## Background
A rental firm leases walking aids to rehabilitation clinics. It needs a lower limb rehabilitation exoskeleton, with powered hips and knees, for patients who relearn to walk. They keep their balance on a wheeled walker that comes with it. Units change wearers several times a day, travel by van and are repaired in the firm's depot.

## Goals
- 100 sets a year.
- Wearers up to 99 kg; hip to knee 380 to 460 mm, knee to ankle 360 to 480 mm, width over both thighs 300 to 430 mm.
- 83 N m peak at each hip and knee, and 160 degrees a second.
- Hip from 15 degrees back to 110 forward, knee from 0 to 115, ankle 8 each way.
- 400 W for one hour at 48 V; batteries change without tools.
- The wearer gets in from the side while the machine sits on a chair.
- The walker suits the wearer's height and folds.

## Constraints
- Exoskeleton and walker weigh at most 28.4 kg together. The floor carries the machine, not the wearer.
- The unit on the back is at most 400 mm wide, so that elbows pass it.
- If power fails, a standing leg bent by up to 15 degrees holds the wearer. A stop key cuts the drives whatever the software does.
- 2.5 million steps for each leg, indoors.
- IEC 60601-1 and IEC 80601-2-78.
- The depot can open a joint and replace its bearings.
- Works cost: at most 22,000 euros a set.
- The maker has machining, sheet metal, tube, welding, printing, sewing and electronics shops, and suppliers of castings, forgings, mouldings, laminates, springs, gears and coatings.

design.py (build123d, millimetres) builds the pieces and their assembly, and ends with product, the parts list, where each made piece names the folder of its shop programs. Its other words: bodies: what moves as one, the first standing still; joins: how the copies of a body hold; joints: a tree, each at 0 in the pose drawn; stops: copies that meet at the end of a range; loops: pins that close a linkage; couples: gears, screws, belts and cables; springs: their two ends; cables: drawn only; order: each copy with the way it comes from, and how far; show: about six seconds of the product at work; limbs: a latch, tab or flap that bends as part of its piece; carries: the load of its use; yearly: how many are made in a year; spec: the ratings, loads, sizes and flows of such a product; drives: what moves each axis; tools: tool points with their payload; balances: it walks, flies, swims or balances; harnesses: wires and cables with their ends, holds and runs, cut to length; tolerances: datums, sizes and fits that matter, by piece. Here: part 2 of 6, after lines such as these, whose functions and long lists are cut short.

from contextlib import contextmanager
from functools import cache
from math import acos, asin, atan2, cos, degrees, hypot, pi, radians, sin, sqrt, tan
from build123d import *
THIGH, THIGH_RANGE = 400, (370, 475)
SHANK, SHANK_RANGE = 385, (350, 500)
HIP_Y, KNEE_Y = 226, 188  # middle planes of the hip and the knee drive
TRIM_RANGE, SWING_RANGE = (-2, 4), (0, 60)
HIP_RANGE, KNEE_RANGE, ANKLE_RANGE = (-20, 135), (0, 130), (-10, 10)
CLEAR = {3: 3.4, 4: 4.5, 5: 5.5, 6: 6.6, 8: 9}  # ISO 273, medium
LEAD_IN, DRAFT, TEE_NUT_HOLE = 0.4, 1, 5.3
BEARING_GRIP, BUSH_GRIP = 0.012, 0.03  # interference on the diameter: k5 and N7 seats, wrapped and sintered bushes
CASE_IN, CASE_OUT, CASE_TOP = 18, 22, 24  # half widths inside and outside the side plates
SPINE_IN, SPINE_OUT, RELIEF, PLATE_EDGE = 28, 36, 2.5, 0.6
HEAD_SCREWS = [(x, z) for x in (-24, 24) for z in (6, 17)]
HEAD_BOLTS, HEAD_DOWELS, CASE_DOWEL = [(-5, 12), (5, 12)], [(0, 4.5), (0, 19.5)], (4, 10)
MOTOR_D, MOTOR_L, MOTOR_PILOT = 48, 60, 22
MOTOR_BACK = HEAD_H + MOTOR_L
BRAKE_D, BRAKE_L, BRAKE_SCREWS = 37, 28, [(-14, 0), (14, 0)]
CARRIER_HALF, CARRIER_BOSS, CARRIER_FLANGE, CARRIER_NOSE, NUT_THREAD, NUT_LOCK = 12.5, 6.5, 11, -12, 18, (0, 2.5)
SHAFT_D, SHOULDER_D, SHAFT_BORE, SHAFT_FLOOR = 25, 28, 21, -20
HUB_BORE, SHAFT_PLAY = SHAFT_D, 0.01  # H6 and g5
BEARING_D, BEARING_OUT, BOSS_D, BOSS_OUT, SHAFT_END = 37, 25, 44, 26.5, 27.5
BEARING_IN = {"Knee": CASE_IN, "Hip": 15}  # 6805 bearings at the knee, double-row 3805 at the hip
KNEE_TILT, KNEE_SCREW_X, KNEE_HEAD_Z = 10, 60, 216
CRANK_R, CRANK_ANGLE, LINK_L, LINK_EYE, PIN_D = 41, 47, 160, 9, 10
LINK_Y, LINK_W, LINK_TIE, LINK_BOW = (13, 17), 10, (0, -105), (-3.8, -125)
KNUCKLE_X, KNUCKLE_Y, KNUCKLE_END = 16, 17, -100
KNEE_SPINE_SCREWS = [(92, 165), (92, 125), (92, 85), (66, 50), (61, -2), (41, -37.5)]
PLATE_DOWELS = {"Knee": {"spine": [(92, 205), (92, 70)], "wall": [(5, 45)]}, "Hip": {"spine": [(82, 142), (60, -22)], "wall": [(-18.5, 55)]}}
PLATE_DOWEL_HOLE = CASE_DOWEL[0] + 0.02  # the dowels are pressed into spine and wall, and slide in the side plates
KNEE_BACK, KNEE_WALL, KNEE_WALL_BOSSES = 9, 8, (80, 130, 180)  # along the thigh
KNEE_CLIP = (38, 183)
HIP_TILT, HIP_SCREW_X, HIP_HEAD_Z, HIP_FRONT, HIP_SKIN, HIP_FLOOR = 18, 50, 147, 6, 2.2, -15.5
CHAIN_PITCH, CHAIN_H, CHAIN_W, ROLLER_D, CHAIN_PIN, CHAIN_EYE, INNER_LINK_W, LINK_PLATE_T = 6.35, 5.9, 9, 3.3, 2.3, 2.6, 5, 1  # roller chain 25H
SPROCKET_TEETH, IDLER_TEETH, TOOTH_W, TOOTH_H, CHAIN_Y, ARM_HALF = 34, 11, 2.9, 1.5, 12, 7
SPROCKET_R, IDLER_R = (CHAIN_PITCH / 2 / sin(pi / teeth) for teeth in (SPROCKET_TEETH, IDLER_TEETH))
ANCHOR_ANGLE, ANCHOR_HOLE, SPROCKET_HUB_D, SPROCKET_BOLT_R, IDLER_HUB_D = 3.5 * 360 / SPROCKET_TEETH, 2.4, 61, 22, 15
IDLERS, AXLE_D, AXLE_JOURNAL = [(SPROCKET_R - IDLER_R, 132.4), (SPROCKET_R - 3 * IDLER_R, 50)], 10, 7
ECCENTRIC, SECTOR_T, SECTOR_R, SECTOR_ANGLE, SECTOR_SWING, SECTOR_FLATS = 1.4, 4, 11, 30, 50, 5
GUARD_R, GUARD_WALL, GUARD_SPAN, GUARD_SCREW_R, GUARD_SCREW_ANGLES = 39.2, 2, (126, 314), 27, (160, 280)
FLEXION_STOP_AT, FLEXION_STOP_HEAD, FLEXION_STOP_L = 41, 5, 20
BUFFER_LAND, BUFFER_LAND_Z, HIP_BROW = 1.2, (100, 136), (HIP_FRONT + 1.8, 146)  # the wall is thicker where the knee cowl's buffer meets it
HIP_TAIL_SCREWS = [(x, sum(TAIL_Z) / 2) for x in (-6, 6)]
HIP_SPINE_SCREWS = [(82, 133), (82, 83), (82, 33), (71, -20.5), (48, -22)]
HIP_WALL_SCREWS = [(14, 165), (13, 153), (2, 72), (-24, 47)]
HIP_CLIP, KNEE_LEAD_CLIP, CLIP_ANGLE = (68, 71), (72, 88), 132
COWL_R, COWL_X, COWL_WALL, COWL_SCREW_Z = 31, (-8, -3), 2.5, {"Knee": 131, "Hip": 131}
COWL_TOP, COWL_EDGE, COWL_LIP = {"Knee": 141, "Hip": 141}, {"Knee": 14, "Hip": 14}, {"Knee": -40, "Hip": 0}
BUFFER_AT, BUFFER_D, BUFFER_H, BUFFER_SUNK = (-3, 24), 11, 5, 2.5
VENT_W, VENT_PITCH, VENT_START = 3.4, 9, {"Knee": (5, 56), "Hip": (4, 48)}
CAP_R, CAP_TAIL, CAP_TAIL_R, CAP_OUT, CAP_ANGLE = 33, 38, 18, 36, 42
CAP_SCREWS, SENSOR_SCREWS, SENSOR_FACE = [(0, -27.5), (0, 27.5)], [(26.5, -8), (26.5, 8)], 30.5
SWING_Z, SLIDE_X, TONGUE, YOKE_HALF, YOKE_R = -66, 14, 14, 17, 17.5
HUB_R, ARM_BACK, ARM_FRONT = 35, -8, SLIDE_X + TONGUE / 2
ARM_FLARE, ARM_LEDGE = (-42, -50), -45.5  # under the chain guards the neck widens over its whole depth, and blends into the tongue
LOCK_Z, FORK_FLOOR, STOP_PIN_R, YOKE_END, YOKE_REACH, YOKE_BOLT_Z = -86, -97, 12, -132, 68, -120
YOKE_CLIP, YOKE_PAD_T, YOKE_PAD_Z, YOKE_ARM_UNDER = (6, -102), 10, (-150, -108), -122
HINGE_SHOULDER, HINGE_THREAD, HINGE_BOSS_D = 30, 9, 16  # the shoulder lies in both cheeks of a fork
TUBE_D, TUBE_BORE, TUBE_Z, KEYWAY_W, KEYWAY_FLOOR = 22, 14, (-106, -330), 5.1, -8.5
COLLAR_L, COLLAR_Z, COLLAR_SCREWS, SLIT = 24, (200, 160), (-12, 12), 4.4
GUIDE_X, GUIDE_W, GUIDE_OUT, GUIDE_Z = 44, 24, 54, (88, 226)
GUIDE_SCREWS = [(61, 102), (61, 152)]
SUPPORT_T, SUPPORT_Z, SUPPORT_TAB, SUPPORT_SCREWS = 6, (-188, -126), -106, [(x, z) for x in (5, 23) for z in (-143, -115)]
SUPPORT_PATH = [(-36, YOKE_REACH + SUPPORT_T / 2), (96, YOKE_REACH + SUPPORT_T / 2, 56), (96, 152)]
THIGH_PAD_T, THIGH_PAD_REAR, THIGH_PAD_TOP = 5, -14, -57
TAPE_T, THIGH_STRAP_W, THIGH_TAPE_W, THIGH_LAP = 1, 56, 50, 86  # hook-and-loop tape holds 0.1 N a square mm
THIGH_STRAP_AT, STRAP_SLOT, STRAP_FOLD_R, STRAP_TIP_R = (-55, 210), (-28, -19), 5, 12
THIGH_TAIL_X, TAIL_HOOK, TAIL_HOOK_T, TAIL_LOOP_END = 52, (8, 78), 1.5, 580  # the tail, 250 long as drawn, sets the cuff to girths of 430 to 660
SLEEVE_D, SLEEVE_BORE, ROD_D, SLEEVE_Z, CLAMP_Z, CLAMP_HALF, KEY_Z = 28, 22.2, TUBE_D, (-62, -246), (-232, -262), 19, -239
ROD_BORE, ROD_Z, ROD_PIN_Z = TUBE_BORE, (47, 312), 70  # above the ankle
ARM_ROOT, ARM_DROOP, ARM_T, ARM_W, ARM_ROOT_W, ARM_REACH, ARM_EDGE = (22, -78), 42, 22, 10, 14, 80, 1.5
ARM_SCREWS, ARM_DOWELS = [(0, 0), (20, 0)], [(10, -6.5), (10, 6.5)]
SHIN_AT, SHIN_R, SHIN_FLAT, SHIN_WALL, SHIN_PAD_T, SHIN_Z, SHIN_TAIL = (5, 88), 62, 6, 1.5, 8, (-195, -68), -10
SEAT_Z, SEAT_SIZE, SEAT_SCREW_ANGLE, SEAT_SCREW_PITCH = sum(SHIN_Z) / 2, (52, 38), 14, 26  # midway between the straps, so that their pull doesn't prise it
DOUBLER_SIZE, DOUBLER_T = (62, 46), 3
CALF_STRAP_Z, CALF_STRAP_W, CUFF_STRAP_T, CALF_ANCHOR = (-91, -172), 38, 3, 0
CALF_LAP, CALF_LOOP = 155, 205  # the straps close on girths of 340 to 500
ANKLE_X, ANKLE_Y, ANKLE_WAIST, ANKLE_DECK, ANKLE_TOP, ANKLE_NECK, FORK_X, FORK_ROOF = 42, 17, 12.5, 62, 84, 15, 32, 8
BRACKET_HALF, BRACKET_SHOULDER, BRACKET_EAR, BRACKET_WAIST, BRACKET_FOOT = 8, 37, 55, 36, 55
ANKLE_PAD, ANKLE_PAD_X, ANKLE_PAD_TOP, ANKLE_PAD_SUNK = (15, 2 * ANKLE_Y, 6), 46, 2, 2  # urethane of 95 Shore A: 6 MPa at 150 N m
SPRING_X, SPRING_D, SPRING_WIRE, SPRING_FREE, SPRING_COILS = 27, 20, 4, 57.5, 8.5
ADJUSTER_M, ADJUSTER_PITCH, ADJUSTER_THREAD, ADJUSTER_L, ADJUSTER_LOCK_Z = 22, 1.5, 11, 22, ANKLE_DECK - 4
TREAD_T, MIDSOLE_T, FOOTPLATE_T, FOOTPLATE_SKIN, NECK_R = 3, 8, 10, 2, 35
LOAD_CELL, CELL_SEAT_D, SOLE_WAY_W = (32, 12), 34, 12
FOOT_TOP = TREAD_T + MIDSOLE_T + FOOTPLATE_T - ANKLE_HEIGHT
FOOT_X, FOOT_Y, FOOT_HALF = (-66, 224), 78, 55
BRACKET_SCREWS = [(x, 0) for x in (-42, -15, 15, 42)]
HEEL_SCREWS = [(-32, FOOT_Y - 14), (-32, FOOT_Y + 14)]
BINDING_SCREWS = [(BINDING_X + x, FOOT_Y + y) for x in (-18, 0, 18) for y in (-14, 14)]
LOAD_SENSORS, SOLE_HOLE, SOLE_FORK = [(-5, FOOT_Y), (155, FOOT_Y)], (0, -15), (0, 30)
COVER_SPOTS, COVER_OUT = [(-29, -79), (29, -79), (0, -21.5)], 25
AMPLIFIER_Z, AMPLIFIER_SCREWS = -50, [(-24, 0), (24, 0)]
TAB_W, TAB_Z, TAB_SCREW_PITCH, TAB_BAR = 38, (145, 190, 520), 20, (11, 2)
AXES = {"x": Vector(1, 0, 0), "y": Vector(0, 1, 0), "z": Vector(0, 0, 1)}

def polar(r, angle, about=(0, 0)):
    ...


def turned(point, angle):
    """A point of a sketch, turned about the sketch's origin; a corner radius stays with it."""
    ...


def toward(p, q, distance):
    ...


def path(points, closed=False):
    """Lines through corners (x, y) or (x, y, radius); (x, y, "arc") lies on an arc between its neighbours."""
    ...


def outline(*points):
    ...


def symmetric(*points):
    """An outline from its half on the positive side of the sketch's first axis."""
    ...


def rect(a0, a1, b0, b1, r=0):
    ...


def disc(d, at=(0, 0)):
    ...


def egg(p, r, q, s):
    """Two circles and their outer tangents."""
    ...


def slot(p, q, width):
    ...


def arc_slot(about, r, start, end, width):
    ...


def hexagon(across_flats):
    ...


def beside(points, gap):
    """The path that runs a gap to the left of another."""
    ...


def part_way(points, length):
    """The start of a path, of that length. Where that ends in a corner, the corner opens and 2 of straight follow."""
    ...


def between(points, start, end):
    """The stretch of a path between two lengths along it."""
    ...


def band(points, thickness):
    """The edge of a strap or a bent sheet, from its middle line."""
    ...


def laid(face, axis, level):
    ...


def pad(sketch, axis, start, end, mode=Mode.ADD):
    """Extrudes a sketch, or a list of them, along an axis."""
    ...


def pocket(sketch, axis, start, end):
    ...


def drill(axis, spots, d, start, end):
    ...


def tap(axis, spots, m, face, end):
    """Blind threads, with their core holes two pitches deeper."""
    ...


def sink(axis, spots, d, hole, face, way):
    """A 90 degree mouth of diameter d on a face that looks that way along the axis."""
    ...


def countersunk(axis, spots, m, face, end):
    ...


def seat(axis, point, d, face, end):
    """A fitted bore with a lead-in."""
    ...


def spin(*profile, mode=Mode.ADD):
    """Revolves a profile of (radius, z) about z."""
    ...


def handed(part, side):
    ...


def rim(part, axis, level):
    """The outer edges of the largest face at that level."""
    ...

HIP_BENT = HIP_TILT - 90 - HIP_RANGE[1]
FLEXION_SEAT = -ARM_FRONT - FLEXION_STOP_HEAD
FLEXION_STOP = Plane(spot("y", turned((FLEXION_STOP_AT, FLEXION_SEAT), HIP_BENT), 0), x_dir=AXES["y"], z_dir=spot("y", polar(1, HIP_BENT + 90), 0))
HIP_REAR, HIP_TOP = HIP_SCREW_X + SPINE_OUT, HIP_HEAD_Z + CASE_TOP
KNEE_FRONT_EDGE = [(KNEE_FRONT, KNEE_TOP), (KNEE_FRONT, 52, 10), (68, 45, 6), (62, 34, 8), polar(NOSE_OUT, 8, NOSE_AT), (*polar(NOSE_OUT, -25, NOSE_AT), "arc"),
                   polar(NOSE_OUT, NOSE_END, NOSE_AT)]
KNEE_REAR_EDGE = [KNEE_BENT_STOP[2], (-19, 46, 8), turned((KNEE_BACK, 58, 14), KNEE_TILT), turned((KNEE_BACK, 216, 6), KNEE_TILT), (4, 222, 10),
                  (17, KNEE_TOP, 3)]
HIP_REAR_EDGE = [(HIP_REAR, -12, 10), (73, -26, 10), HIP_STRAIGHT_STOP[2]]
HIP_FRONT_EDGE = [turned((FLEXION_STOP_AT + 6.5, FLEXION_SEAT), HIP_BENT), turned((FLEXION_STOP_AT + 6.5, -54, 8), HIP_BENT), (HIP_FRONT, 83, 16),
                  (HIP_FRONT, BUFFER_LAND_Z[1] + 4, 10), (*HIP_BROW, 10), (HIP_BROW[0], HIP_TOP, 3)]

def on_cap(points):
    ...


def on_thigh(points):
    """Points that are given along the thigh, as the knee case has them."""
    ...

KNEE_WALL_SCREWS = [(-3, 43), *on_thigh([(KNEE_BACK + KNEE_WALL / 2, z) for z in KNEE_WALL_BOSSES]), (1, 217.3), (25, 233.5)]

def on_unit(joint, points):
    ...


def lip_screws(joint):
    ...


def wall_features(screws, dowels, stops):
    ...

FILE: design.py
def make_hip_wall():
    """The front of the hip case; its foot arches over the lower idler and holds the flexion stop."""
    head, skin, roof, arch = HIP_SCREW_X - SPINE_IN, HIP_FRONT + HIP_SKIN, HIP_HEAD_Z + 2, IDLER_R + TOOTH_H + 0.9
    toe = turned((28, FLEXION_SEAT), HIP_BENT)
    land = [(HIP_FRONT, BUFFER_LAND_Z[0] - 5, 8), *[(HIP_FRONT - BUFFER_LAND, z, 10) for z in BUFFER_LAND_Z]]
    with BuildPart() as part:
        pad(outline(*HIP_FRONT_EDGE[:3], *land, *HIP_FRONT_EDGE[4:], (head, HIP_TOP), (head, roof), (skin, roof, 12), (skin, IDLERS[1][1] + arch, 1),
                    (toe[0], IDLERS[1][1] + arch, 13), toe), "y", -CASE_IN, CASE_IN)
        wall_features(HIP_WALL_SCREWS, PLATE_DOWELS["Hip"]["wall"], [])
        for d, depth in ((8, FLEXION_STOP_L + 2), (6.8, FLEXION_STOP_L + 4.5)):
            extrude(FLEXION_STOP * disc(d), amount=-depth, mode=Mode.SUBTRACT)
    return part.part


def make_flexion_stop():
    """Its hexagon takes a spanner; the urethane face looks to +z."""
    with BuildPart() as part:
        spin((0, -FLEXION_STOP_L), (3.2, -FLEXION_STOP_L), (4, 0.8 - FLEXION_STOP_L), (4, 0), (5.8, 0), (5.8, FLEXION_STOP_HEAD, 0.8), (0, FLEXION_STOP_HEAD))
        pad(hexagon(12), "z", 0, FLEXION_STOP_HEAD / 2)
    return part.part


def side_plate(joint, shape, relief, screws, sensor):
    with BuildPart() as part:
        pad(shape, "y", CASE_IN, CASE_OUT)
        chamfer(rim(part, "y", CASE_OUT), PLATE_EDGE)
        pad(disc(BOSS_D), "y", BEARING_IN[joint], BOSS_OUT)
        seat("y", (0, 0), BEARING_D - BEARING_GRIP, BEARING_IN[joint], BEARING_OUT)
        for p in sum(PLATE_DOWELS[joint].values(), []):
            seat("y", p, PLATE_DOWEL_HOLE, CASE_IN, CASE_OUT)
        drill("y", [(0, 0)], 33, CASE_IN, BOSS_OUT)
        pocket(relief, "y", CASE_IN, CASE_IN + RELIEF)
        drill("y", screws + on_unit(joint, lip_screws(joint)), CLEAR[3], CASE_IN, CASE_OUT)
        countersunk("y", on_unit(joint, HEAD_SCREWS), 4, CASE_OUT, CASE_IN)
        drill("y", on_cap(CAP_SCREWS + SENSOR_SCREWS * sensor), 3, CASE_IN, CASE_OUT)
    return part.part


TENSIONER = polar(-ECCENTRIC, 0, IDLERS[0])
SECTOR_SCREW, GUARD_SCREWS = polar(-SECTOR_R, SECTOR_ANGLE, TENSIONER), [polar(GUARD_SCREW_R, a) for a in GUARD_SCREW_ANGLES]
PLATE_SCREWS = {"Knee": KNEE_SPINE_SCREWS + KNEE_WALL_SCREWS, "Hip": HIP_SPINE_SCREWS + HIP_WALL_SCREWS + on_unit("Hip", HIP_TAIL_SCREWS)}
COLLAR_SPOTS = on_thigh([(SLIDE_X + x, z) for x in COLLAR_SCREWS for z in COLLAR_Z])


def make_knee_plate(outer, side):
    """The outer one has a lug for the thigh clamps."""
    lug = on_thigh([(KNEE_BACK, 134, 8), (-7, 147, 6), (-7, 215, 6)]) if outer else KNEE_REAR_EDGE[3:4]
    shape = outline(*KNEE_FRONT_EDGE, (6, -58, 42), (-44, -28, 42), (-42, 12, 8), *KNEE_REAR_EDGE[:3], *lug, *KNEE_REAR_EDGE[4:])
    relief = outline((11, 66, 7), (34, 66, 7), (23, 140, 7), (-1, 136, 7)) if outer else outline((12, 60, 7), (83, 60, 7), (83, 210, 7),
                                                                                                 (16, 208, 7), (-12, 200, 7))
    with BuildPart() as part:
        add(side_plate("Knee", shape, relief, PLATE_SCREWS["Knee"], outer))
        if outer:
            pocket(rect(46, 83, 104, 208, 7), "y", CASE_IN, CASE_IN + RELIEF)
            countersunk("y", COLLAR_SPOTS, 5, CASE_IN, CASE_OUT)
            drill("y", on_thigh(GUIDE_SCREWS) + [KNEE_CLIP, KNEE_LEAD_CLIP], 3, CASE_IN, CASE_OUT)
    return handed(part.part, side)


def make_hip_plate(inner, side):
    shape = outline((HIP_REAR, HIP_TOP), *HIP_REAR_EDGE, (-40.5, -47, 39), (-40.5, 25, 30), *HIP_FRONT_EDGE[1:])
    with BuildPart() as part:
        add(side_plate("Hip", shape, [rect(38, 74, 2, 64, 7), rect(38, 74, 78, 140, 7)], PLATE_SCREWS["Hip"], inner))
        for p in (TENSIONER, IDLERS[1]):
            seat("y", p, AXLE_JOURNAL, CASE_IN, CASE_OUT)
        drill("y", GUARD_SCREWS + [HIP_CLIP] * inner, 3, CASE_IN, CASE_OUT)
        if inner:
            drill("y", [SECTOR_SCREW], 5, CASE_IN, CASE_OUT)
    return handed(part.part, side)


# ================================================================ cowls and caps
def cowl_section(r, z):
    return laid(slot((COWL_X[0], 0), (COWL_X[1], 0), 2 * r), "z", z)


@cache
def cowl_body(joint, inset):
    """The barrel over the motor, with a round top and a tail that runs out on the side plates."""
    with BuildPart() as part:
        extrude(cowl_section(COWL_R - inset, CASE_TOP - 4), amount=COWL_TOP[joint] - inset - CASE_TOP + 4)
        fillet(part.edges().group_by(Axis.Z)[-1], COWL_EDGE[joint] - inset)
        loft([cowl_section(COWL_R - inset, CASE_TOP - 4), cowl_section(CASE_OUT + 1.2 - inset, -26)], ruled=True)
    return part.part


def cable_hood(inset):
    """The blister through which the cables enter a cowl."""
    rows = [(-8 - inset, -22, 2, 39), (26, -31, 2, 39), (72 - 2 * inset, -27, -2, 21)]
    with BuildPart() as part:
        loft([laid(rect(x0 + inset, x1 - inset, 2 + inset, y - inset, 8 - inset), "z", z) for z, x0, x1, y in rows], ruled=True)
    return part.part


def cowl_screw(joint):
    return 21, COWL_SCREW_Z[joint]


def make_cowl(joint, hood, side):
    """Half a motor cowl. The half with the hood takes the cables and the thread of the top screw."""
    top, lip, out = COWL_TOP[joint], COWL_LIP[joint], CASE_OUT + COWL_WALL
    with BuildPart() as part:
        add(cowl_body(joint, 0))
        pad(outline((24, lip), (SPINE_OUT + 2.7, lip), (SPINE_OUT + 2.7, 29, 4), (26, 44, 4), (24, 52), (8, 34), (8, 20), (24, 8)), "y", -out, out)
        if hood:
            add(cable_hood(0))
            add(cable_hood(2), mode=Mode.SUBTRACT)
        add(cowl_body(joint, COWL_WALL), mode=Mode.SUBTRACT)
        pocket(rect(-60, SPINE_OUT + 0.2, -60, CASE_TOP + 0.3), "y", -CASE_OUT, CASE_OUT)
        pad(disc(7, cowl_screw(joint)), "y", 0, 12)
        pad(rect(cowl_screw(joint)[0], 25, COWL_SCREW_Z[joint] - 2.5, COWL_SCREW_Z[joint] + 2.5), "y", 0, 11)
        beside_hood, lowest = VENT_START[joint]
        vents = [slot((beside_hood if hood and k < 3 else -24, z), (17, z), VENT_W) for k in range(6) for z in [lowest + VENT_PITCH * k]]
        vents += [slot((-22, z), (-8, z), VENT_W - 1) for z in (top - 26, top - 20)]  # beside the brake
        if joint == "Knee":
            drill("z", [(sum(COWL_X) / 2, 0)], 6, top - COWL_WALL, top)
        if not hood:
            vents += [slot((-16 + 1.5 * k, 28 - 8 * k), (4 - k, 28 - 8 * k), VENT_W) for k in range(4)]
        pocket(vents, "y", 12, 45)
        if joint == "Knee" and hood:  # the buffer's post stands on the motor, and takes the hip's 87 N m as 700 N
            pad(outline((BRAKE_D / 2 + 0.5, top - 8), (BRAKE_D / 2 + 0.5, MOTOR_BACK + 0.1), (MOTOR_D / 2 + 1, MOTOR_BACK + 0.1), (COWL_R - 1, MOTOR_BACK - 5),
                        (COWL_R - 1, top - 10), (COWL_R - 3, top - 8)), "x", BUFFER_AT[0] - 4, BUFFER_AT[0] + 4)
            pad(disc(BUFFER_D + 2.6, BUFFER_AT), "z", top - 8, top - 1)
            drill("z", [BUFFER_AT], BUFFER_D + 0.2, top - BUFFER_SUNK, top + 1)
        drill("y", lip_screws(joint), CLEAR[3], CASE_OUT, out)
        if hood:
            drill("y", [cowl_screw(joint)], 2.3, 0, 9)
        else:
            drill("y", [cowl_screw(joint)], 3.2, 0, 3)
            drill("y", [cowl_screw(joint)], 7.4, 3, 30)
        split(bisect_by=Plane.XZ, keep=Keep.BOTTOM)
    return handed(part.part, side)


def make_cowl_buffer():
    r = BUFFER_D / 2
    with BuildPart() as part:
        spin((0, 0), (r, 0), (r, BUFFER_H - 1.1), (r / 2, BUFFER_H - 0.3, "arc"), (0, BUFFER_H))
    return part.part


def make_sensor_cap():
    """Covers the pivot and its angle sensor; z points away from the plate."""
    with BuildPart() as part:
        pad(egg((0, 0), CAP_R, (CAP_TAIL, 0), CAP_TAIL_R), "z", CASE_OUT, CAP_OUT)
        fillet(rim(part, "z", CAP_OUT), 3.5)
        pocket(egg((0, 0), CAP_R - 2.2, (CAP_TAIL, 0), CAP_TAIL_R - 2.2), "z", CASE_OUT, CAP_OUT - 1.8)
        pad([disc(9, p) for p in CAP_SCREWS], "z", CASE_OUT, CAP_OUT - 1.5)
        drill("z", CAP_SCREWS, CLEAR[3], CASE_OUT, CAP_OUT)
        drill("z", CAP_SCREWS, 6.2, CASE_OUT + 8, CAP_OUT)
        pocket(outline((-4, CASE_OUT), (4, CASE_OUT), (4, 31.5, 3), (-4, 31.5, 3)), "x", CAP_TAIL + 10, CAP_TAIL + 20)
    return part.part


def make_pivot_cap():
    """Shuts the bearing boss on the side that has no sensor."""
    r, top = BOSS_D / 2 + 0.1, SHAFT_END + 0.4
    with BuildPart() as part:
        spin((r, CASE_OUT), (CAP_R - 1, CASE_OUT), (CAP_R - 1, CASE_OUT + 2), (r + 1.5, top + 1.2, 5), (0, top + 1.2), (0, top), (r - 5, top),
             (r - 5, BOSS_OUT + 0.1), (r, BOSS_OUT + 0.1))
        drill("z", CAP_SCREWS, CLEAR[3], CASE_OUT, CAP_OUT)
        drill("z", CAP_SCREWS, 6.2, CASE_OUT + 2, CAP_OUT)
    return part.part


def make_cable_guide(side):
    """The leg harness slides through it as the thigh is set; y points away from the plate."""
    h = GUIDE_W / 2
    with BuildPart() as part:
        pad(outline((GUIDE_X - h, CASE_OUT), (GUIDE_X + h, CASE_OUT), (GUIDE_X + h, GUIDE_OUT - h), (GUIDE_X, GUIDE_OUT, "arc"), (GUIDE_X - h, GUIDE_OUT - h)),
            "z", *GUIDE_Z)
        pocket(slot((GUIDE_X, CASE_OUT), (GUIDE_X, GUIDE_OUT - h), GUIDE_W - 5), "z", *GUIDE_Z)
        x, top = GUIDE_SCREWS[1]
        pad(outline((x - 6, CASE_OUT), (x + 5, CASE_OUT), (x + 5, CASE_OUT + 8, 8), (x - 6, GUIDE_OUT - h + 4)), "z", GUIDE_Z[0], top + 10)
        drill("y", GUIDE_SCREWS, CLEAR[3], CASE_OUT, CASE_OUT + 4)
        drill("y", GUIDE_SCREWS, 6.5, CASE_OUT + 4, GUIDE_OUT)
    return handed(part.part, side)


# ================================================================ hip output and thigh
SPROCKET_SCREWS = [polar(SPROCKET_BOLT_R, 90 + 120 * k) for k in range(3)]
ANCHORS = [polar(SPROCKET_R, -90 + way * ANCHOR_ANGLE) for way in (-1, 1)]
SPROCKET_OUT = CHAIN_Y + INNER_LINK_W / 2
LINK_PINS = [(0, 0), (CHAIN_PITCH, 0)]


def chain_wheel(r, teeth, first=0):
    """Stub teeth for the roller chain, with a roller's seat at the first angle."""
    seat_r, points = ROLLER_D / 2 + 0.06, []
    for angle in (first + 360 * k / teeth for k in range(teeth)):
        roller, tip = polar(r, angle), 180 / teeth - degrees(0.7 / r)
        points += [polar(r + TOOTH_H, angle - tip), polar(seat_r, angle - 115, roller), (*polar(seat_r, angle + 180, roller), "arc"),
                   polar(seat_r, angle + 115, roller), polar(r + TOOTH_H, angle + tip)]
    return outline(*points)


def hub_windows():
    return [arc_slot((0, 0), SPROCKET_BOLT_R, middle - 26, middle + 26, 11) for middle in (30, 150)]


def make_hip_sprocket():
    """Both chains lie in its teeth, and are pinned to the ends of its lug."""
    reach, tip = ANCHOR_ANGLE + degrees(CHAIN_H / 2 / SPROCKET_R), SPROCKET_R + CHAIN_H / 2
    lug = disc(2 * tip) & outline((0, 0), polar(2 * tip, -90 - reach), polar(2 * tip, -90 + reach))
    with BuildPart() as part:
        pad(disc(SPROCKET_HUB_D), "z", ARM_HALF, SPROCKET_OUT)
        pad(chain_wheel(SPROCKET_R, SPROCKET_TEETH, ANCHOR_ANGLE - 90), "z", CHAIN_Y - TOOTH_W / 2, CHAIN_Y + TOOTH_W / 2)
        pad(lug, "z", SPROCKET_OUT - INNER_LINK_W, SPROCKET_OUT)
        seat("z", (0, 0), SHOULDER_D, ARM_HALF, SPROCKET_OUT)
        pocket(hub_windows(), "z", ARM_HALF, SPROCKET_OUT)
        countersunk("z", SPROCKET_SCREWS, 5, SPROCKET_OUT, ARM_HALF)
        drill("z", ANCHORS, ANCHOR_HOLE, ARM_HALF, SPROCKET_OUT)
    return part.part


def link_plate(side):
    pad(slot(*LINK_PINS, 2 * CHAIN_EYE), "z", side * (INNER_LINK_W / 2 + 0.1), side * (INNER_LINK_W / 2 + 0.1 + LINK_PLATE_T))


def make_chain_link():
    """A connecting link without its cover plate: the pin at the origin goes through a lug, and the chain goes on along x."""
    with BuildPart() as part:
        link_plate(-1)
        pad([disc(CHAIN_PIN, p) for p in LINK_PINS], "z", -CHAIN_W / 2, CHAIN_W / 2)
    return part.part


def make_cover_plate():
    with BuildPart() as part:
        link_plate(1)
        drill("z", LINK_PINS, CHAIN_PIN - BUSH_GRIP, 0, CHAIN_W)
    return part.part


def make_idler():
    r, end = IDLER_HUB_D / 2, CASE_IN - 0.2
    with BuildPart() as part:
        spin((0, -end), (r, -end), (r, end), (0, end))
        for y in (-CHAIN_Y, CHAIN_Y):
            pad(chain_wheel(IDLER_R, IDLER_TEETH), "z", y - TOOTH_W / 2, y + TOOTH_W / 2)
        seat("z", (0, 0), 12, end, -end)
    return part.part


def make_idler_axle():
    """Its journals lie in the side plates, and bear the pull of the chains."""
    r, journal = AXLE_D / 2 - 0.025, AXLE_JOURNAL / 2 - 0.02
    half = [(r, CASE_IN - 0.3), (r - 0.3, CASE_IN), (journal, CASE_IN), (journal, CASE_OUT - 0.6), (journal - 0.4, CASE_OUT - 0.2), (0, CASE_OUT - 0.2)]
    with BuildPart() as part:
        spin(*[(x, -z) for x, z in half[::-1]], *half)
    return part.part


def tensioner_flats(play):
    return disc(AXLE_JOURNAL + play) & rect(-AXLE_D, AXLE_D, -(SECTOR_FLATS + play) / 2, (SECTOR_FLATS + play) / 2)


def make_tensioner_axle():
    """Its journals lie off centre: turning it lifts the upper idler, and takes up 4.3 mm of chain, 1.1% of the loop."""
    with BuildPart() as part:
        r = AXLE_D / 2 - 0.025
        spin((0, -CASE_IN), (r, -CASE_IN), (r, CASE_IN), (0, CASE_IN))
        pad(disc(AXLE_JOURNAL - 0.04, (ECCENTRIC, 0)), "z", -CASE_OUT, CASE_OUT - 0.2)
        pad(Pos(ECCENTRIC, 0) * tensioner_flats(-0.04), "z", CASE_OUT - 0.2, CASE_OUT + SECTOR_T)
    return part.part


def make_tensioner_sector():
    """It turns the tensioner's axle by its flats; a screw through its slot clamps it at any setting."""
    span = SECTOR_ANGLE - SECTOR_SWING, SECTOR_ANGLE + SECTOR_SWING
    with BuildPart() as part:
        pad([disc(14), arc_slot((0, 0), SECTOR_R, *span, 10.4)], "z", -SECTOR_T / 2, SECTOR_T / 2)
        pocket([tensioner_flats(0.2), arc_slot((0, 0), SECTOR_R, *span, 5.2)], "z", -SECTOR_T, SECTOR_T)
    return part.part

def make_pulley_guard():
    """Keeps fingers and clothes out of the chain; x runs through its middle."""
    half, lug = (GUARD_SPAN[1] - GUARD_SPAN[0]) / 2, (GUARD_SCREW_ANGLES[1] - GUARD_SCREW_ANGLES[0]) / 2
    spots = [polar(GUARD_SCREW_R, a) for a in (-lug, lug)]
    with BuildPart() as part:
        pad(arc_slot((0, 0), GUARD_R, -half, half, GUARD_WALL), "z", ARM_HALF + 0.5, CASE_IN)
        pad(arc_slot((0, 0), GUARD_R - 8, 13 - half, half - 13, 16.6), "z", CHAIN_Y + CHAIN_W / 2 + 0.4, CASE_IN)
        pad([disc(7.8, p) for p in spots], "z", BEARING_IN["Hip"], CASE_IN)
        countersunk("z", spots, 3, BEARING_IN["Hip"], CASE_IN)
        drill("z", CAP_SCREWS, 6, BEARING_IN["Hip"], CASE_IN)  # clear of the tips of the caps' screws
    return part.part


def hub_bore(half):
    seat("y", (0, 0), HUB_BORE, half, -half)
    sink("y", [(0, 0)], HUB_BORE + 2 * LEAD_IN, HUB_BORE, -half, -1)


def make_hip_arm(side):
    """Its hub reaches from bearing to bearing and centres both sprockets; it ends in the tongue of the swing-out hinge."""
    back, end, reach = ARM_FRONT - TONGUE, LOCK_Z - 8, HUB_R + 1
    with BuildPart() as part:
        pad(outline((ARM_FRONT, -29, 8), polar(HUB_R, -42), (0, HUB_R, "arc"), polar(HUB_R, 242), (ARM_BACK, -35.3, 6.5), (ARM_BACK, ARM_LEDGE, 1),
                    (back, ARM_LEDGE, 3.2), (back, end), (ARM_FRONT, end)), "y", -YOKE_R, YOKE_R)
        pad(symmetric((ARM_HALF, reach), (ARM_HALF, ARM_FLARE[0], 5.2), (YOKE_R, ARM_FLARE[1], 6), (YOKE_R, -74, 10), (7, end, 6)), "x", -reach, reach,
            Mode.INTERSECT)
        pad(disc(SHOULDER_D - 0.04), "y", -BEARING_IN["Hip"], BEARING_IN["Hip"])
        hub_bore(BEARING_IN["Hip"])
        pocket(hub_windows(), "y", -ARM_HALF, ARM_HALF)
        drill("y", SPROCKET_SCREWS, 5, -ARM_HALF, ARM_HALF)
        seat("x", (0, SWING_Z), 12, ARM_FRONT, back)
        drill("x", [(0, LOCK_Z)], 6, back, ARM_FRONT)
        pocket(arc_slot((0, SWING_Z), STOP_PIN_R, 90 - SWING_RANGE[1] + 0.4, 89.6, 6.2), "x", ARM_FRONT - TONGUE, ARM_FRONT)  # ends the swing-out
    return handed(part.part, side)


def make_thigh_yoke(side):
    """The fork of the swing-out hinge. It holds the thigh tube, and reaches inboard to the thigh support."""
    back, front, (low, top) = SLIDE_X - YOKE_HALF, SLIDE_X + YOKE_HALF, YOKE_PAD_Z
    boss, foot, under = front - HINGE_SHOULDER - HINGE_THREAD, YOKE_REACH - YOKE_PAD_T, YOKE_ARM_UNDER
    with BuildPart() as part:
        pad(outline((YOKE_R, SWING_Z), (0, SWING_Z + YOKE_R, "arc"), (-YOKE_R, SWING_Z), (-YOKE_R, YOKE_END, 3), (YOKE_R, YOKE_END, 3),
                    (YOKE_R + 8, under, 7), (foot, under, 7), (foot, low, 2), (YOKE_REACH, low), (YOKE_REACH, top), (YOKE_R, top, 7)), "x", back, front)
        pad(disc(HINGE_BOSS_D, (0, SWING_Z)), "x", boss, back)
        pocket(rect(-YOKE_R, YOKE_R, FORK_FLOOR, SWING_Z + YOKE_R), "x", SLIDE_X - TONGUE / 2 - 0.1, SLIDE_X + TONGUE / 2 + 0.1)
        seat("x", (0, SWING_Z), PIN_D, front, front - HINGE_SHOULDER)
        drill("x", [(0, SWING_Z)], 8, boss, front)
        drill("x", [(0, SWING_Z + STOP_PIN_R), (0, LOCK_Z), (0, YOKE_BOLT_Z)], 6, back, front)
        seat("z", (SLIDE_X, 0), TUBE_D, YOKE_END, TUBE_Z[0])
        drill("y", [p for p in SUPPORT_SCREWS if p[1] < under], 5, foot, YOKE_REACH)
        tap("y", [p for p in SUPPORT_SCREWS if p[1] > under], 5, YOKE_REACH, YOKE_REACH - 13)
        drill("y", [(SLIDE_X, (top + under) / 2)], 9, YOKE_R + 8, YOKE_REACH)
        tap("x", [YOKE_CLIP], 3, front, front - 6)
    return handed(part.part, side)


def make_lock_pin():
    """Ball-lock pin with a pull ring; the shank points to -z."""
    with BuildPart() as part:
        spin((0, -36), (2.3, -36), (2.97, -35), (2.97, 0), (7, 0), (7, 3), (5, 5), (5, 16), (0, 16))
        add(Solid.make_torus(9, 1.2, Plane((0, 0, 21), z_dir=(0, 1, 0))))
    return part.part


def make_thigh_tube():
    """The keyway looks to -y; the key screw meets its ends at the shortest and the longest thigh."""
    r, (top, end) = TUBE_D / 2 - 0.025, TUBE_Z
    with BuildPart() as part:
        spin((TUBE_BORE / 2, end), (r - 0.6, end), (r, end + 1), (r, top - 1), (r - 0.6, top), (TUBE_BORE / 2, top))
        pocket(slot(*[(0, COLLAR_Z[0] - length) for length in THIGH_RANGE], KEYWAY_W), "y", -TUBE_D / 2, KEYWAY_FLOOR)
        drill("x", [(0, YOKE_BOLT_Z)], 6, -TUBE_D, TUBE_D)
    return part.part


def make_thigh_clamp():
    foot, h = HIP_Y - KNEE_Y - CASE_OUT, COLLAR_L / 2
    with BuildPart() as part:
        pad(outline((17, foot), (-17, foot), (-17, 11, 2.2), (-28, 11, 2), (-28, -7, 2), (-15, -7, 2.2), (-12, -17, 6), (17, -17, 11)), "z", -h, h)
        seat("z", (0, 0), TUBE_D, h, -h)
        pocket(rect(-28, 0, -SLIT / 2, SLIT / 2), "z", -h, h)
        drill("y", [(-22, 0)], CLEAR[5], -7, 0)
        drill("y", [(-22, 0)], 5, 0, 11)
        drill("y", [(0, 0)], 5, -17, 0)
        tap("y", [(x, 0) for x in COLLAR_SCREWS], 5, foot, foot - 7.3)
    return part.part


def anchor_holes(along, across=0):
    """The two screws of an anchor bar, in a sketch whose second axis runs across the strap."""
    return [(along, across + k * TAB_SCREW_PITCH / 2) for k in (-1, 1)]


def make_thigh_support(side):
    """The hip's 83 N m are 530 N on its end, and bend it to 180 MPa where it leaves the yoke. The strap doubles back through the slot in its ear."""
    rear, faces, (low, top) = SUPPORT_PATH[0][0], (YOKE_REACH, YOKE_REACH + SUPPORT_T), SUPPORT_Z
    middle, half, neck = (low + top) / 2, THIGH_STRAP_W / 2 + 1, STRAP_SLOT[1] + 6
    with BuildPart() as part:
        pad(band(SUPPORT_PATH, SUPPORT_T), "z", low, top)
        pad(outline((rear, low - 4, 4), (neck, low - 4, 6), (neck + 8, low, 6), (40, low), (40, top), (32, top, 8), (30, SUPPORT_TAB, 8), (-3, SUPPORT_TAB, 8),
                    (-6, top + 4, 6), (rear, top + 4, 4)), "y", *faces)
        fillet(part.edges().filter_by(Axis.X).group_by(Axis.Y)[-1], 12)
        pocket(rect(*STRAP_SLOT, middle - half, middle + half, 1), "y", *faces)
        drill("y", SUPPORT_SCREWS, CLEAR[5], *faces)
    return handed(part.part, side)


THIGH_PAD_PATH = beside([(THIGH_PAD_REAR, SUPPORT_PATH[0][1]), SUPPORT_PATH[1], (SUPPORT_PATH[2][0], SUPPORT_PATH[2][1] + 3)], (SUPPORT_T + THIGH_PAD_T) / 2)


def make_thigh_pad(side):
    back = YOKE_REACH + SUPPORT_T
    with BuildPart() as part:
        pad(band(THIGH_PAD_PATH, THIGH_PAD_T), "z", SUPPORT_Z[0] - 4, SUPPORT_Z[1] + 4)
        pad(outline((THIGH_PAD_REAR, SUPPORT_Z[1]), (35, SUPPORT_Z[1]), (35, THIGH_PAD_TOP, 20), (THIGH_PAD_REAR, THIGH_PAD_TOP, 20)), "y",
            back, back + THIGH_PAD_T)
        fillet(part.edges().filter_by(Axis.X).group_by(Axis.Y)[-1], 15)
        drill("y", SUPPORT_SCREWS, 11, back, back + THIGH_PAD_T)
    return handed(part.part, side)


def make_strap(points, thickness, width, tips=(0, 0)):
    """tips: the radii of the corners at its two ends."""
    h = width / 2
    with BuildPart() as part:
        pad(band(points, thickness), "z", -h, h)
        for (tip, before), r in zip((points[:2], points[:-3:-1]), tips):
            if r:
                way = (Vector(before[:2]) - Vector(tip)).normalized()
                corners_off = rect(-1, r, -h - 1, h + 1) - rect(0, 3 * r, -h, h, r)
                extrude(Plane(Vector(tip), x_dir=way, z_dir=way.cross(AXES["z"])) * corners_off, amount=thickness / 2 + r / 8, both=True, mode=Mode.SUBTRACT)
    return part.part


SUPPORT_FRONT = beside([toward(SUPPORT_PATH[2], SUPPORT_PATH[1], 3), *SUPPORT_PATH[1::-1]], SUPPORT_T / 2)
THIGH_CLOSURE = part_way(SUPPORT_FRONT, THIGH_LAP)
THIGH_TAPES = {"loop": beside(THIGH_CLOSURE, TAPE_T / 2), "hook": beside(THIGH_CLOSURE, 1.5 * TAPE_T)}  # 430 N, for 265 N in each end of the strap


def thigh_strap_path():
    """From the tip of the tail, through the support's slot, round the thigh to the closure on the support's front."""
    (rear, inner), lift, gap = THIGH_STRAP_AT, TAPE_T + CUFF_STRAP_T / 2, CUFF_STRAP_T + TAPE_T + TAIL_HOOK_T
    fold, outside, inside = STRAP_SLOT[0] + STRAP_FOLD_R, YOKE_REACH - lift, YOKE_REACH + SUPPORT_T + lift
    ear, ((front, _), *lap) = SUPPORT_PATH[0][0], beside(THIGH_CLOSURE, TAPE_T + lift)
    return [(THIGH_TAIL_X, inner + gap), (rear - gap, inner + gap, 70 + gap), (rear - gap, inside + 28, 60 + gap), (ear - 7, outside, 10),
            (fold, outside, STRAP_FOLD_R), (fold, inside, STRAP_FOLD_R), (ear - 5, inside, 20), (rear, inside + 30, 60), (rear, inner, 70), (front, inner, 55), *lap]


THIGH_STRAP_PATH = thigh_strap_path()
TAIL_TAPES = {"hook": beside(between(THIGH_STRAP_PATH, *TAIL_HOOK), (CUFF_STRAP_T + TAIL_HOOK_T) / 2),  # 350 N, for half of the strap's pull
              "loop": beside(between(THIGH_STRAP_PATH, TAIL_HOOK[1] + 2, TAIL_LOOP_END), (CUFF_STRAP_T + TAPE_T) / 2)}


# ================================================================ knee output and shank
CRANK_PIN = polar(CRANK_R, CRANK_ANGLE - KNEE_TILT)
SHANK_CLIP = (-18, -88)


def make_knee_link():
    """From the carrier's trunnion, at the origin, down to the crank pin. It bows round the hub, which it clears by 3 mm at the stop."""
    eyes, (x, y) = [(0, 0), (0, -LINK_L)], LINK_BOW
    with BuildPart() as part:
        pad([band([eyes[0], (0, y + 16, 25), (x, y, 20), (0, y - 16, 15), eyes[1]], LINK_W), *[disc(2 * LINK_EYE, p) for p in eyes]], "z", -2, 2)
        necks = [e for e in part.edges().filter_by(Axis.Z) for p in eyes if abs((e.center() - Vector(p)).length - LINK_EYE) < 0.01]
        fillet([e for e in necks if abs(e.center().X) < LINK_EYE - 1], 12)
        drill("z", eyes, 12, -2, 2)
        for side in (-1, 1):
            countersunk("z", [LINK_TIE], 3, 2 * side, 0)
    return part.part


def on_crank(points):
    """Points of the cuff arm's root, as the knee crank has them."""
    return [(ARM_ROOT[0] + x, ARM_ROOT[1] + z) for x, z in (turned(p, -ARM_DROOP) for p in points)]


def make_knee_crank():
    """Hub, crank and the socket of the shank sleeve in one piece."""
    angle = CRANK_ANGLE - KNEE_TILT
    crank = [turned(p, angle) for p in ((CRANK_R, -LINK_EYE), (CRANK_R + LINK_EYE, 0, "arc"), (CRANK_R, LINK_EYE), (22, LINK_EYE, 8))]
    with BuildPart() as part:
        pad(outline((KNUCKLE_X, -24), (KNUCKLE_X, -12, 8), turned((19, -LINK_EYE - 2, 8), angle), *crank, polar(19, 95), (*polar(19, 150), "arc"),
                    polar(19, 195), (-KNUCKLE_X, -14, 8), (-KNUCKLE_X, -24)),
            "y", -CARRIER_HALF, CARRIER_HALF)
        pad(outline((-KNUCKLE_X, -24), (KNUCKLE_X, -24), (KNUCKLE_X, -64, 7), (52, -80, 6), (45, KNUCKLE_END, 6), (-22, KNUCKLE_END, 4), (-22, -84, 4),
                    (-KNUCKLE_X, -76, 7)), "y", -KNUCKLE_Y, KNUCKLE_Y)
        pad(disc(SHOULDER_D), "y", -CASE_IN, CASE_IN)
        hub_bore(CASE_IN)
        drill("y", [CRANK_PIN], PIN_D, -CARRIER_HALF, CARRIER_HALF)
        seat("z", (0, 0), SLEEVE_D, KNUCKLE_END, SLEEVE_Z[0])
        drill("z", [(0, 0)], ROD_D + 1, SLEEVE_Z[0], -34)
        drill("y", on_crank(ARM_SCREWS), 5, -KNUCKLE_Y, KNUCKLE_Y)
        for side in (-1, 1):
            drill("y", on_crank(ARM_SCREWS), 6, side * KNUCKLE_Y, side * (KNUCKLE_Y - 13))
            drill("y", on_crank(ARM_DOWELS), CASE_DOWEL[0], side * KNUCKLE_Y, side * (KNUCKLE_Y - 6))
            tap("y", [SHANK_CLIP], 3, side * KNUCKLE_Y, side * (KNUCKLE_Y - 6))
    return part.part


def make_shank_sleeve():
    r, (top, end) = SLEEVE_D / 2 - 0.025, SLEEVE_Z
    with BuildPart() as part:
        spin((SLEEVE_BORE / 2, end), (r - 0.6, end), (r, end + 1), (r, top - 1), (r - 0.6, top), (SLEEVE_BORE / 2, top))
        drill("y", [(0, KEY_Z)], CLEAR[5], 0, -SLEEVE_D)
    return part.part


def make_shank_clamp():
    """A stepped slit collar: it grips the sleeve above and the rod below. The key screw goes into its outer side."""
    (top, end), h = CLAMP_Z, CLAMP_HALF
    screws = [(-22, KEY_Z), (-22, end + 7)]
    with BuildPart() as part:
        pad(outline((18, h, 13), (-8, h, 6), (-16, 9, 2.2), (-28, 9, 2), (-28, -9, 2), (-16, -9, 2.2), (-8, -h, 6), (18, -h, 13)), "z", end, top)
        seat("z", (0, 0), SLEEVE_D, top, SLEEVE_Z[1])
        drill("z", [(0, 0)], ROD_D, end, top)
        pocket(rect(-28, 0, -SLIT / 2, SLIT / 2), "z", end, top)
        drill("y", screws, CLEAR[5], -9, 0)
        drill("y", screws, 5, 0, 9)
        drill("y", [(0, KEY_Z)], 5, -h, h)
    return part.part


def make_shank_rod():
    """From the ankle body up into the sleeve; its keyway looks to -y, where the ankle's moment doesn't strain it: 170 MPa at 150 N m."""
    r, (end, top) = ROD_D / 2 - 0.025, ROD_Z
    with BuildPart() as part:
        spin((ROD_BORE / 2, end), (r - 0.6, end), (r, end + 1), (r, top - 1), (r - 0.6, top), (ROD_BORE / 2, top))
        pocket(slot(*[(0, length + KEY_Z) for length in SHANK_RANGE], KEYWAY_W), "y", -ROD_D / 2, KEYWAY_FLOOR)
        drill("y", [(0, ROD_PIN_Z)], 6, -ROD_D, ROD_D)
    return part.part


CUFF_SCREWS = [(SHIN_AT[1] - 9, 0), (SHIN_AT[1] + 9, 0)]


def make_cuff_arm():
    """Sweeps from the outside of the knee crank round to the front of the shin. The knee's 83 N m bend it to 160 MPa."""
    root, front = -KNUCKLE_Y, ARM_REACH + ARM_W
    with BuildPart() as part:
        pad(outline((-11, root), (-11, root - ARM_ROOT_W, 4), (front, root - ARM_ROOT_W, 50), (front, SHIN_AT[1] + 20, 4), (ARM_REACH, SHIN_AT[1] + 20),
                    (ARM_REACH, root, 38)), "z", -ARM_T / 2, ARM_T / 2)
        chamfer(rim(part, "z", ARM_T / 2) + rim(part, "z", -ARM_T / 2), ARM_EDGE)
        drill("y", ARM_SCREWS, CLEAR[6], root - ARM_ROOT_W, root)
        drill("y", ARM_DOWELS, CASE_DOWEL[0], root - ARM_ROOT_W, root)
        countersunk("x", CUFF_SCREWS, 5, front, ARM_REACH)
    return part.part


ARM_PLACE = Pos(ARM_ROOT[0], 0, ARM_ROOT[1]) * Rot(0, ARM_DROOP, 0)


def shin_path(r):
    """Half way round the shin, about its middle plane."""
    x = SHIN_AT[0] + r
    return [(SHIN_TAIL, -r), (x, -r, r - SHIN_FLAT), (x, r, r - SHIN_FLAT), (SHIN_TAIL, r)]


SHIN_SHELL_PATH = shin_path(SHIN_R - SHIN_WALL / 2)
SHIN_PAD_PATH = shin_path(SHIN_R - SHIN_WALL - SHIN_PAD_T / 2)
CALF_CLOSURE = part_way(shin_path(SHIN_R), CALF_LAP)
CALF_TAPES = {"loop": beside(part_way(shin_path(SHIN_R), CALF_LOOP), -TAPE_T / 2),
              "hook": beside(CALF_CLOSURE, -1.5 * TAPE_T)}  # 42 of lap hold the 160 N in each end of a strap
CALF_STRAP_PATH = beside([(CALF_ANCHOR + 9, SHIN_R), (-65, SHIN_R, 54), (-65, -SHIN_R - 2 * TAPE_T, 54), *beside(CALF_CLOSURE, -2 * TAPE_T)[1:]],
                         -CUFF_STRAP_T / 2)
DOUBLER_LINE = shin_path(SHIN_R - SHIN_WALL - DOUBLER_T / 2)
DOUBLER_PATH = between(DOUBLER_LINE, *[(path(DOUBLER_LINE).length + k * DOUBLER_SIZE[0]) / 2 for k in (-1, 1)])
SEAT_SCREWS = [Plane((*polar(SHIN_R - SHIN_FLAT, side * SEAT_SCREW_ANGLE, (SHIN_AT[0] + SHIN_FLAT, side * SHIN_FLAT)), SEAT_Z + k * SEAT_SCREW_PITCH / 2),
                     x_dir=AXES["z"], z_dir=(*polar(-1, side * SEAT_SCREW_ANGLE), 0)) for side in (-1, 1) for k in (-1, 1)]  # on the shell's outside, looking in


def seat_holes(d, depth):
    extrude([plane * disc(d) for plane in SEAT_SCREWS], amount=depth, both=True, mode=Mode.SUBTRACT)


def make_shin_shell():
    """Both tails have holes for the straps, so that it suits either leg."""
    with BuildPart() as part:
        pad(band(SHIN_SHELL_PATH, SHIN_WALL), "z", *SHIN_Z)
        fillet(part.edges().filter_by(Axis.Y).group_by(Axis.X)[0], 5)
        seat_holes(CLEAR[5], 2 * SHIN_WALL)
        drill("y", [p for z in CALF_STRAP_Z for p in anchor_holes(CALF_ANCHOR, z)], TEE_NUT_HOLE, -SHIN_R, SHIN_R)
    return part.part


def make_shin_pad():
    with BuildPart() as part:
        pad(band(SHIN_PAD_PATH, SHIN_PAD_T), "z", SHIN_Z[0] - 6, SHIN_Z[1] + 6)
    return part.part


def make_shin_doubler():
    """Spreads the pull of the seat's four screws over the shell, and keeps their heads flush under the pad."""
    head, face = 2.24 * 4, SHIN_WALL + DOUBLER_T  # ISO 10642
    with BuildPart() as part:
        pad(band(DOUBLER_PATH, DOUBLER_T), "z", SEAT_Z - DOUBLER_SIZE[1] / 2, SEAT_Z + DOUBLER_SIZE[1] / 2)
        seat_holes(CLEAR[5], face + 1)
        add([Solid.make_cone(0, head / 2 + 1, head / 2 + 1, plane.offset(face - head / 2)) for plane in SEAT_SCREWS], mode=Mode.SUBTRACT)
    return part.part


def make_calf_strap():
    """One end is screwed to the shin shell's inner tail; the other closes round its front."""
    with BuildPart() as part:
        add(make_strap(CALF_STRAP_PATH, CUFF_STRAP_T, CALF_STRAP_W, (0, STRAP_TIP_R)))
        drill("y", anchor_holes(CALF_ANCHOR), TEE_NUT_HOLE, 0, 2 * SHIN_R)
    return part.part


def make_cuff_seat():
    """The saddle between the shin shell and the cuff arm."""
    half, low, top = SEAT_SIZE[0] / 2, SEAT_Z - SEAT_SIZE[1] / 2, SEAT_Z + SEAT_SIZE[1] / 2
    heel, nose = on_crank([(ARM_REACH, -ARM_T / 2 - 1), (ARM_REACH, ARM_T / 2)])
    with BuildPart() as part:
        pad(outline((SHIN_AT[0], low), (heel[0], low, 2), (*heel, 5.2), (*nose, 1), (heel[0], top, 6), (SHIN_AT[0], top)), "y", -half, half)
        pad(outline((SHIN_AT[0], -half), (heel[0] - 2, -half, 6), (nose[0] + 1, -15), (nose[0] + 1, 15), (heel[0] - 2, half, 6), (SHIN_AT[0], half)), "z",
            low, top, Mode.INTERSECT)
        pocket(outline(*shin_path(SHIN_R)), "z", *SHIN_Z)
        seat_holes(4, 30)
        face = Plane(ARM_PLACE * Pos(ARM_REACH, 0, 0) * Rot(0, 90, 0))
        for d, depth in ((5, 11.5), (4.2, 13.1)):
            extrude([face * disc(d, (0, y - SHIN_AT[1])) for y, _ in CUFF_SCREWS], amount=-depth, mode=Mode.SUBTRACT)
    return part.part


# ================================================================ ankle and foot
SPRING_SPOTS = [(-SPRING_X, 0), (SPRING_X, 0)]
ANKLE_CLIP = (-9, 32)
ANKLE_PADS = [(side * ANKLE_PAD_X, ANKLE_PAD_TOP - ANKLE_PAD[2]) for side in (-1, 1)]
PAD_LIP = (ANKLE_PAD_X - ANKLE_PAD[0] / 2, ANKLE_PADS[0][1] + ANKLE_PAD_SUNK)


def shoulder_z(side, x, lift=0):
    """Height of the heel bracket's front (1) or rear (-1) shoulder at x, at that dorsiflexion."""
    lip_x, lip_z = turned((side * PAD_LIP[0], PAD_LIP[1]), lift)
    return lip_z + (x - lip_x) * tan(radians(lift - side * ANKLE_RANGE[1]))


def make_ankle_body():
    """Its two lands slope, so that each meets its pad flat at the end of the range."""
    boss = HINGE_SHOULDER + HINGE_THREAD - ANKLE_Y
    root, tip = (turned((x, ANKLE_PAD_TOP), ANKLE_RANGE[1]) for x in (FORK_X, BRACKET_EAR))
    with BuildPart() as part:
        pad(symmetric((12, -16, 14), (root[0], -7, 6), (*root, 3.2), (*tip, 1), (tip[0], 18, 3), (ANKLE_X, 27, 8), (ANKLE_X, ANKLE_DECK, 1),
                      (ANKLE_NECK, ANKLE_DECK, 3.2), (ANKLE_NECK, ANKLE_TOP, 2)), "y", -ANKLE_Y, ANKLE_Y)
        pad(disc(HINGE_BOSS_D), "y", ANKLE_Y, boss)
        pocket(rect(-50, 50, -BRACKET_HALF - 0.1, BRACKET_HALF + 0.1), "z", -20, FORK_ROOF)
        pocket(rect(-SPRING_X, SPRING_X, -BRACKET_HALF - 0.1, BRACKET_HALF + 0.1, 4.2), "z", FORK_ROOF, 13)
        for side in (-1, 1):
            pocket(rect(-60, 60, 16, ANKLE_TOP) - rect(-ANKLE_NECK, ANKLE_NECK, ROD_Z[0] - 4, 100, 6), "y", side * ANKLE_WAIST, side * ANKLE_Y)
            pocket(rect(-60, 60, 16, ANKLE_TOP), "y", side * ANKLE_NECK, side * ANKLE_Y)
        seat("y", (0, 0), PIN_D, -ANKLE_Y, HINGE_SHOULDER - ANKLE_Y)
        drill("y", [(0, 0)], 8, 0, boss)
        drill("z", SPRING_SPOTS, ADJUSTER_M - ADJUSTER_PITCH, -20, ANKLE_DECK)
        drill("z", SPRING_SPOTS, ADJUSTER_M, ANKLE_DECK - 18, ANKLE_DECK + 4)
        for side in (-1, 1):
            drill("x", [(0, ADJUSTER_LOCK_Z)], 3, side * ANKLE_X, side * SPRING_X)
        seat("z", (0, 0), ROD_D, ANKLE_TOP, ROD_Z[0])
        drill("z", [(0, 0)], 16, FORK_ROOF, ROD_Z[0])
        drill("y", [(0, ROD_PIN_Z)], 6, -ANKLE_Y, ANKLE_Y)
        tap("y", [ANKLE_CLIP, (-ANKLE_CLIP[0], ANKLE_CLIP[1])], 3, -ANKLE_WAIST, 6 - ANKLE_WAIST)
    return part.part


def make_spring_adjuster():
    r, thread, top = ADJUSTER_M / 2, ADJUSTER_THREAD, ADJUSTER_L
    with BuildPart() as part:
        spin((0, 0), (r - 1, 0), (r, 1), (r, thread), (r - 1.2, thread), (r - 1.2, thread + 3), (r + 0.5, thread + 3), (r + 0.5, top - 1), (r - 0.5, top), (0, top))
        pocket(rect(-r - 1, r + 1, -1.2, 1.2), "z", top - 2.5, top)
    return part.part


def make_heel_bracket():
    """Its shoulders bear the two springs, and its ears the urethane pads that end the ankle's range; the amplifier lies in its pocket."""
    posts, half, lip = [(x, AMPLIFIER_Z + z) for x, z in AMPLIFIER_SCREWS], ANKLE_PAD[0] / 2, PAD_LIP[1]
    # The shoulders fall outward, so that each is square to its spring where that is squeezed most
    shape = symmetric((0, shoulder_z(1, 0)), PAD_LIP, (BRACKET_EAR, lip), (BRACKET_EAR, -10, 4), (BRACKET_WAIST, -20, 8),
                      (BRACKET_FOOT, FOOT_TOP))
    with BuildPart() as part:
        pad([shape, disc(24)], "y", -BRACKET_HALF, BRACKET_HALF)
        pad([shape & rect(side * BRACKET_SHOULDER, side * BRACKET_FOOT, -13, 0) for side in (-1, 1)], "y", -ANKLE_Y, ANKLE_Y)
        fillet(part.edges().filter_by(Axis.Y).filter_by(lambda e: abs(hypot(e.center().X, e.center().Z) - 12) < 0.01), 3.2)
        seat("y", (0, 0), 12, -BRACKET_HALF, BRACKET_HALF)
        pocket([rect(x - half, x + half, z, 0) for x, z in ANKLE_PADS], "y", -ANKLE_Y, ANKLE_Y)
        pocket(symmetric((31, -26, 5), (41, -71, 5)), "y", -BRACKET_HALF, 1)
        pocket(symmetric((30, -26, 5), (33, -44, 5), (19, -44, 5), (19, -56, 5), (36, -56, 5), (39, -71, 5)), "y", 1, 5)
        drill("y", posts, 3, 1, BRACKET_HALF)
        tap("z", BRACKET_SCREWS, 5, FOOT_TOP, FOOT_TOP + 13.3)
        tap("y", COVER_SPOTS, 3, -BRACKET_HALF, -1)
    return part.part


def make_ankle_pad():
    width, length, thickness = ANKLE_PAD
    with BuildPart() as part:
        Box(width, thickness, length)
    return part.part


def make_ankle_cover():
    rows = [(-BRACKET_HALF, 0), (-COVER_OUT, 3)]
    with BuildPart() as part:
        loft([laid(symmetric((BRACKET_WAIST - d, -17.5 - d, 4), (BRACKET_FOOT - d, FOOT_TOP + 0.3, 2)), "y", y) for y, d in rows])
        pocket(symmetric((BRACKET_WAIST - 4, -26, 3), (BRACKET_FOOT - 7, FOOT_TOP + 2.5, 2)), "y", 2 - COVER_OUT, -BRACKET_HALF)
        pad([disc(9, p) for p in COVER_SPOTS[:2]], "y", 1 - COVER_OUT, -BRACKET_HALF)
        drill("y", COVER_SPOTS, CLEAR[3], -COVER_OUT, -BRACKET_HALF)
        drill("y", COVER_SPOTS, 6.2, -COVER_OUT, -BRACKET_HALF - 4)
        pocket(rect(-5, 5, -20, -BRACKET_HALF), "z", FOOT_TOP, FOOT_TOP + 4)
        pocket([rect(x - 5, x + 5, 2 - COVER_OUT, -BRACKET_HALF) for x in (-14, 14)], "z", -28, -16)
    return part.part


def sole():
    (heel, toe), outer, inner = FOOT_X, FOOT_Y - FOOT_HALF, FOOT_Y + FOOT_HALF
    return outline((heel, inner - 8, 26), (heel, outer + 6, 20), (-BRACKET_FOOT, outer - 8, 12), (-BRACKET_FOOT, -COVER_OUT, 6), (BRACKET_FOOT, -COVER_OUT, 6),
                   (BRACKET_FOOT, outer, NECK_R), (170, outer, 90), (toe, outer + 24, 34), (toe, inner - 12, 34), (170, inner, 90), (30, inner, 200))


def make_footplate(side):
    """Solid from the heel bracket through the neck to the ball of the foot, ribbed elsewhere: 190 MPa in the neck with the wearer on the toe."""
    under, r = FOOT_TOP - FOOTPLATE_T, 4.2
    heel = outline((-63, 30, 17), (-52, 16, 10), (-52, 8, r), (-28, 8, 14), (-7, 38, 8), (-7, 58, r), (-38, 58, 6), (-38, 98, 6), (-7, 98, r), (-7, 127.5, r),
                   (-63, 123, 23))
    arch = outline((-5, 98, r), (14, 98, 14), (14, 58, 8), (-2, 58, r), (-2, 41, r), (44, 62, 30), (64, 97, 10), (64, 131, r), (28, 131, 100), (-5, 128, r))
    toes = [outline((114, 25, r), (169, 25, 88), (213, 45, 20), (219, 59, r), (140, 59, 20), (114, 40, 12)), rect(174, 221, 61, 95, r),
            outline((152, 97, r), (221, 97, r), (213, 118, 20), (168, 131, 80), (152, 131, r))]
    with BuildPart() as part:
        pad(sole(), "z", under, FOOT_TOP)
        pocket([heel, arch, rect(66, 107, 98, 131, r), rect(109, 150, 98, 131, r), *toes, *[rect(k * 7, k * 52, 2 - COVER_OUT, -9, r) for k in (-1, 1)]],
               "z", under, FOOT_TOP - FOOTPLATE_SKIN)
        drill("z", LOAD_SENSORS, CELL_SEAT_D, under, under - MIDSOLE_T + LOAD_CELL[1])
        countersunk("z", BRACKET_SCREWS, 5, under, FOOT_TOP)
        drill("z", HEEL_SCREWS + BINDING_SCREWS, 4, under, FOOT_TOP)
        drill("z", [SOLE_HOLE], 9, under, FOOT_TOP)
    return handed(part.part, side)


def make_midsole():
    """Windows for the heel and toe sensors, and ways for their leads."""
    with BuildPart() as part:
        pad(sole(), "z", -MIDSOLE_T / 2, MIDSOLE_T / 2)
        drill("z", LOAD_SENSORS, CELL_SEAT_D, -MIDSOLE_T, MIDSOLE_T)
        for p in (SOLE_HOLE, *LOAD_SENSORS):
            pocket(slot(SOLE_FORK, p, SOLE_WAY_W), "z", -MIDSOLE_T, MIDSOLE_T)
    return part.part


def make_tread():
    with BuildPart() as part:
        pad(sole(), "z", -TREAD_T / 2, TREAD_T / 2)
    return part.part
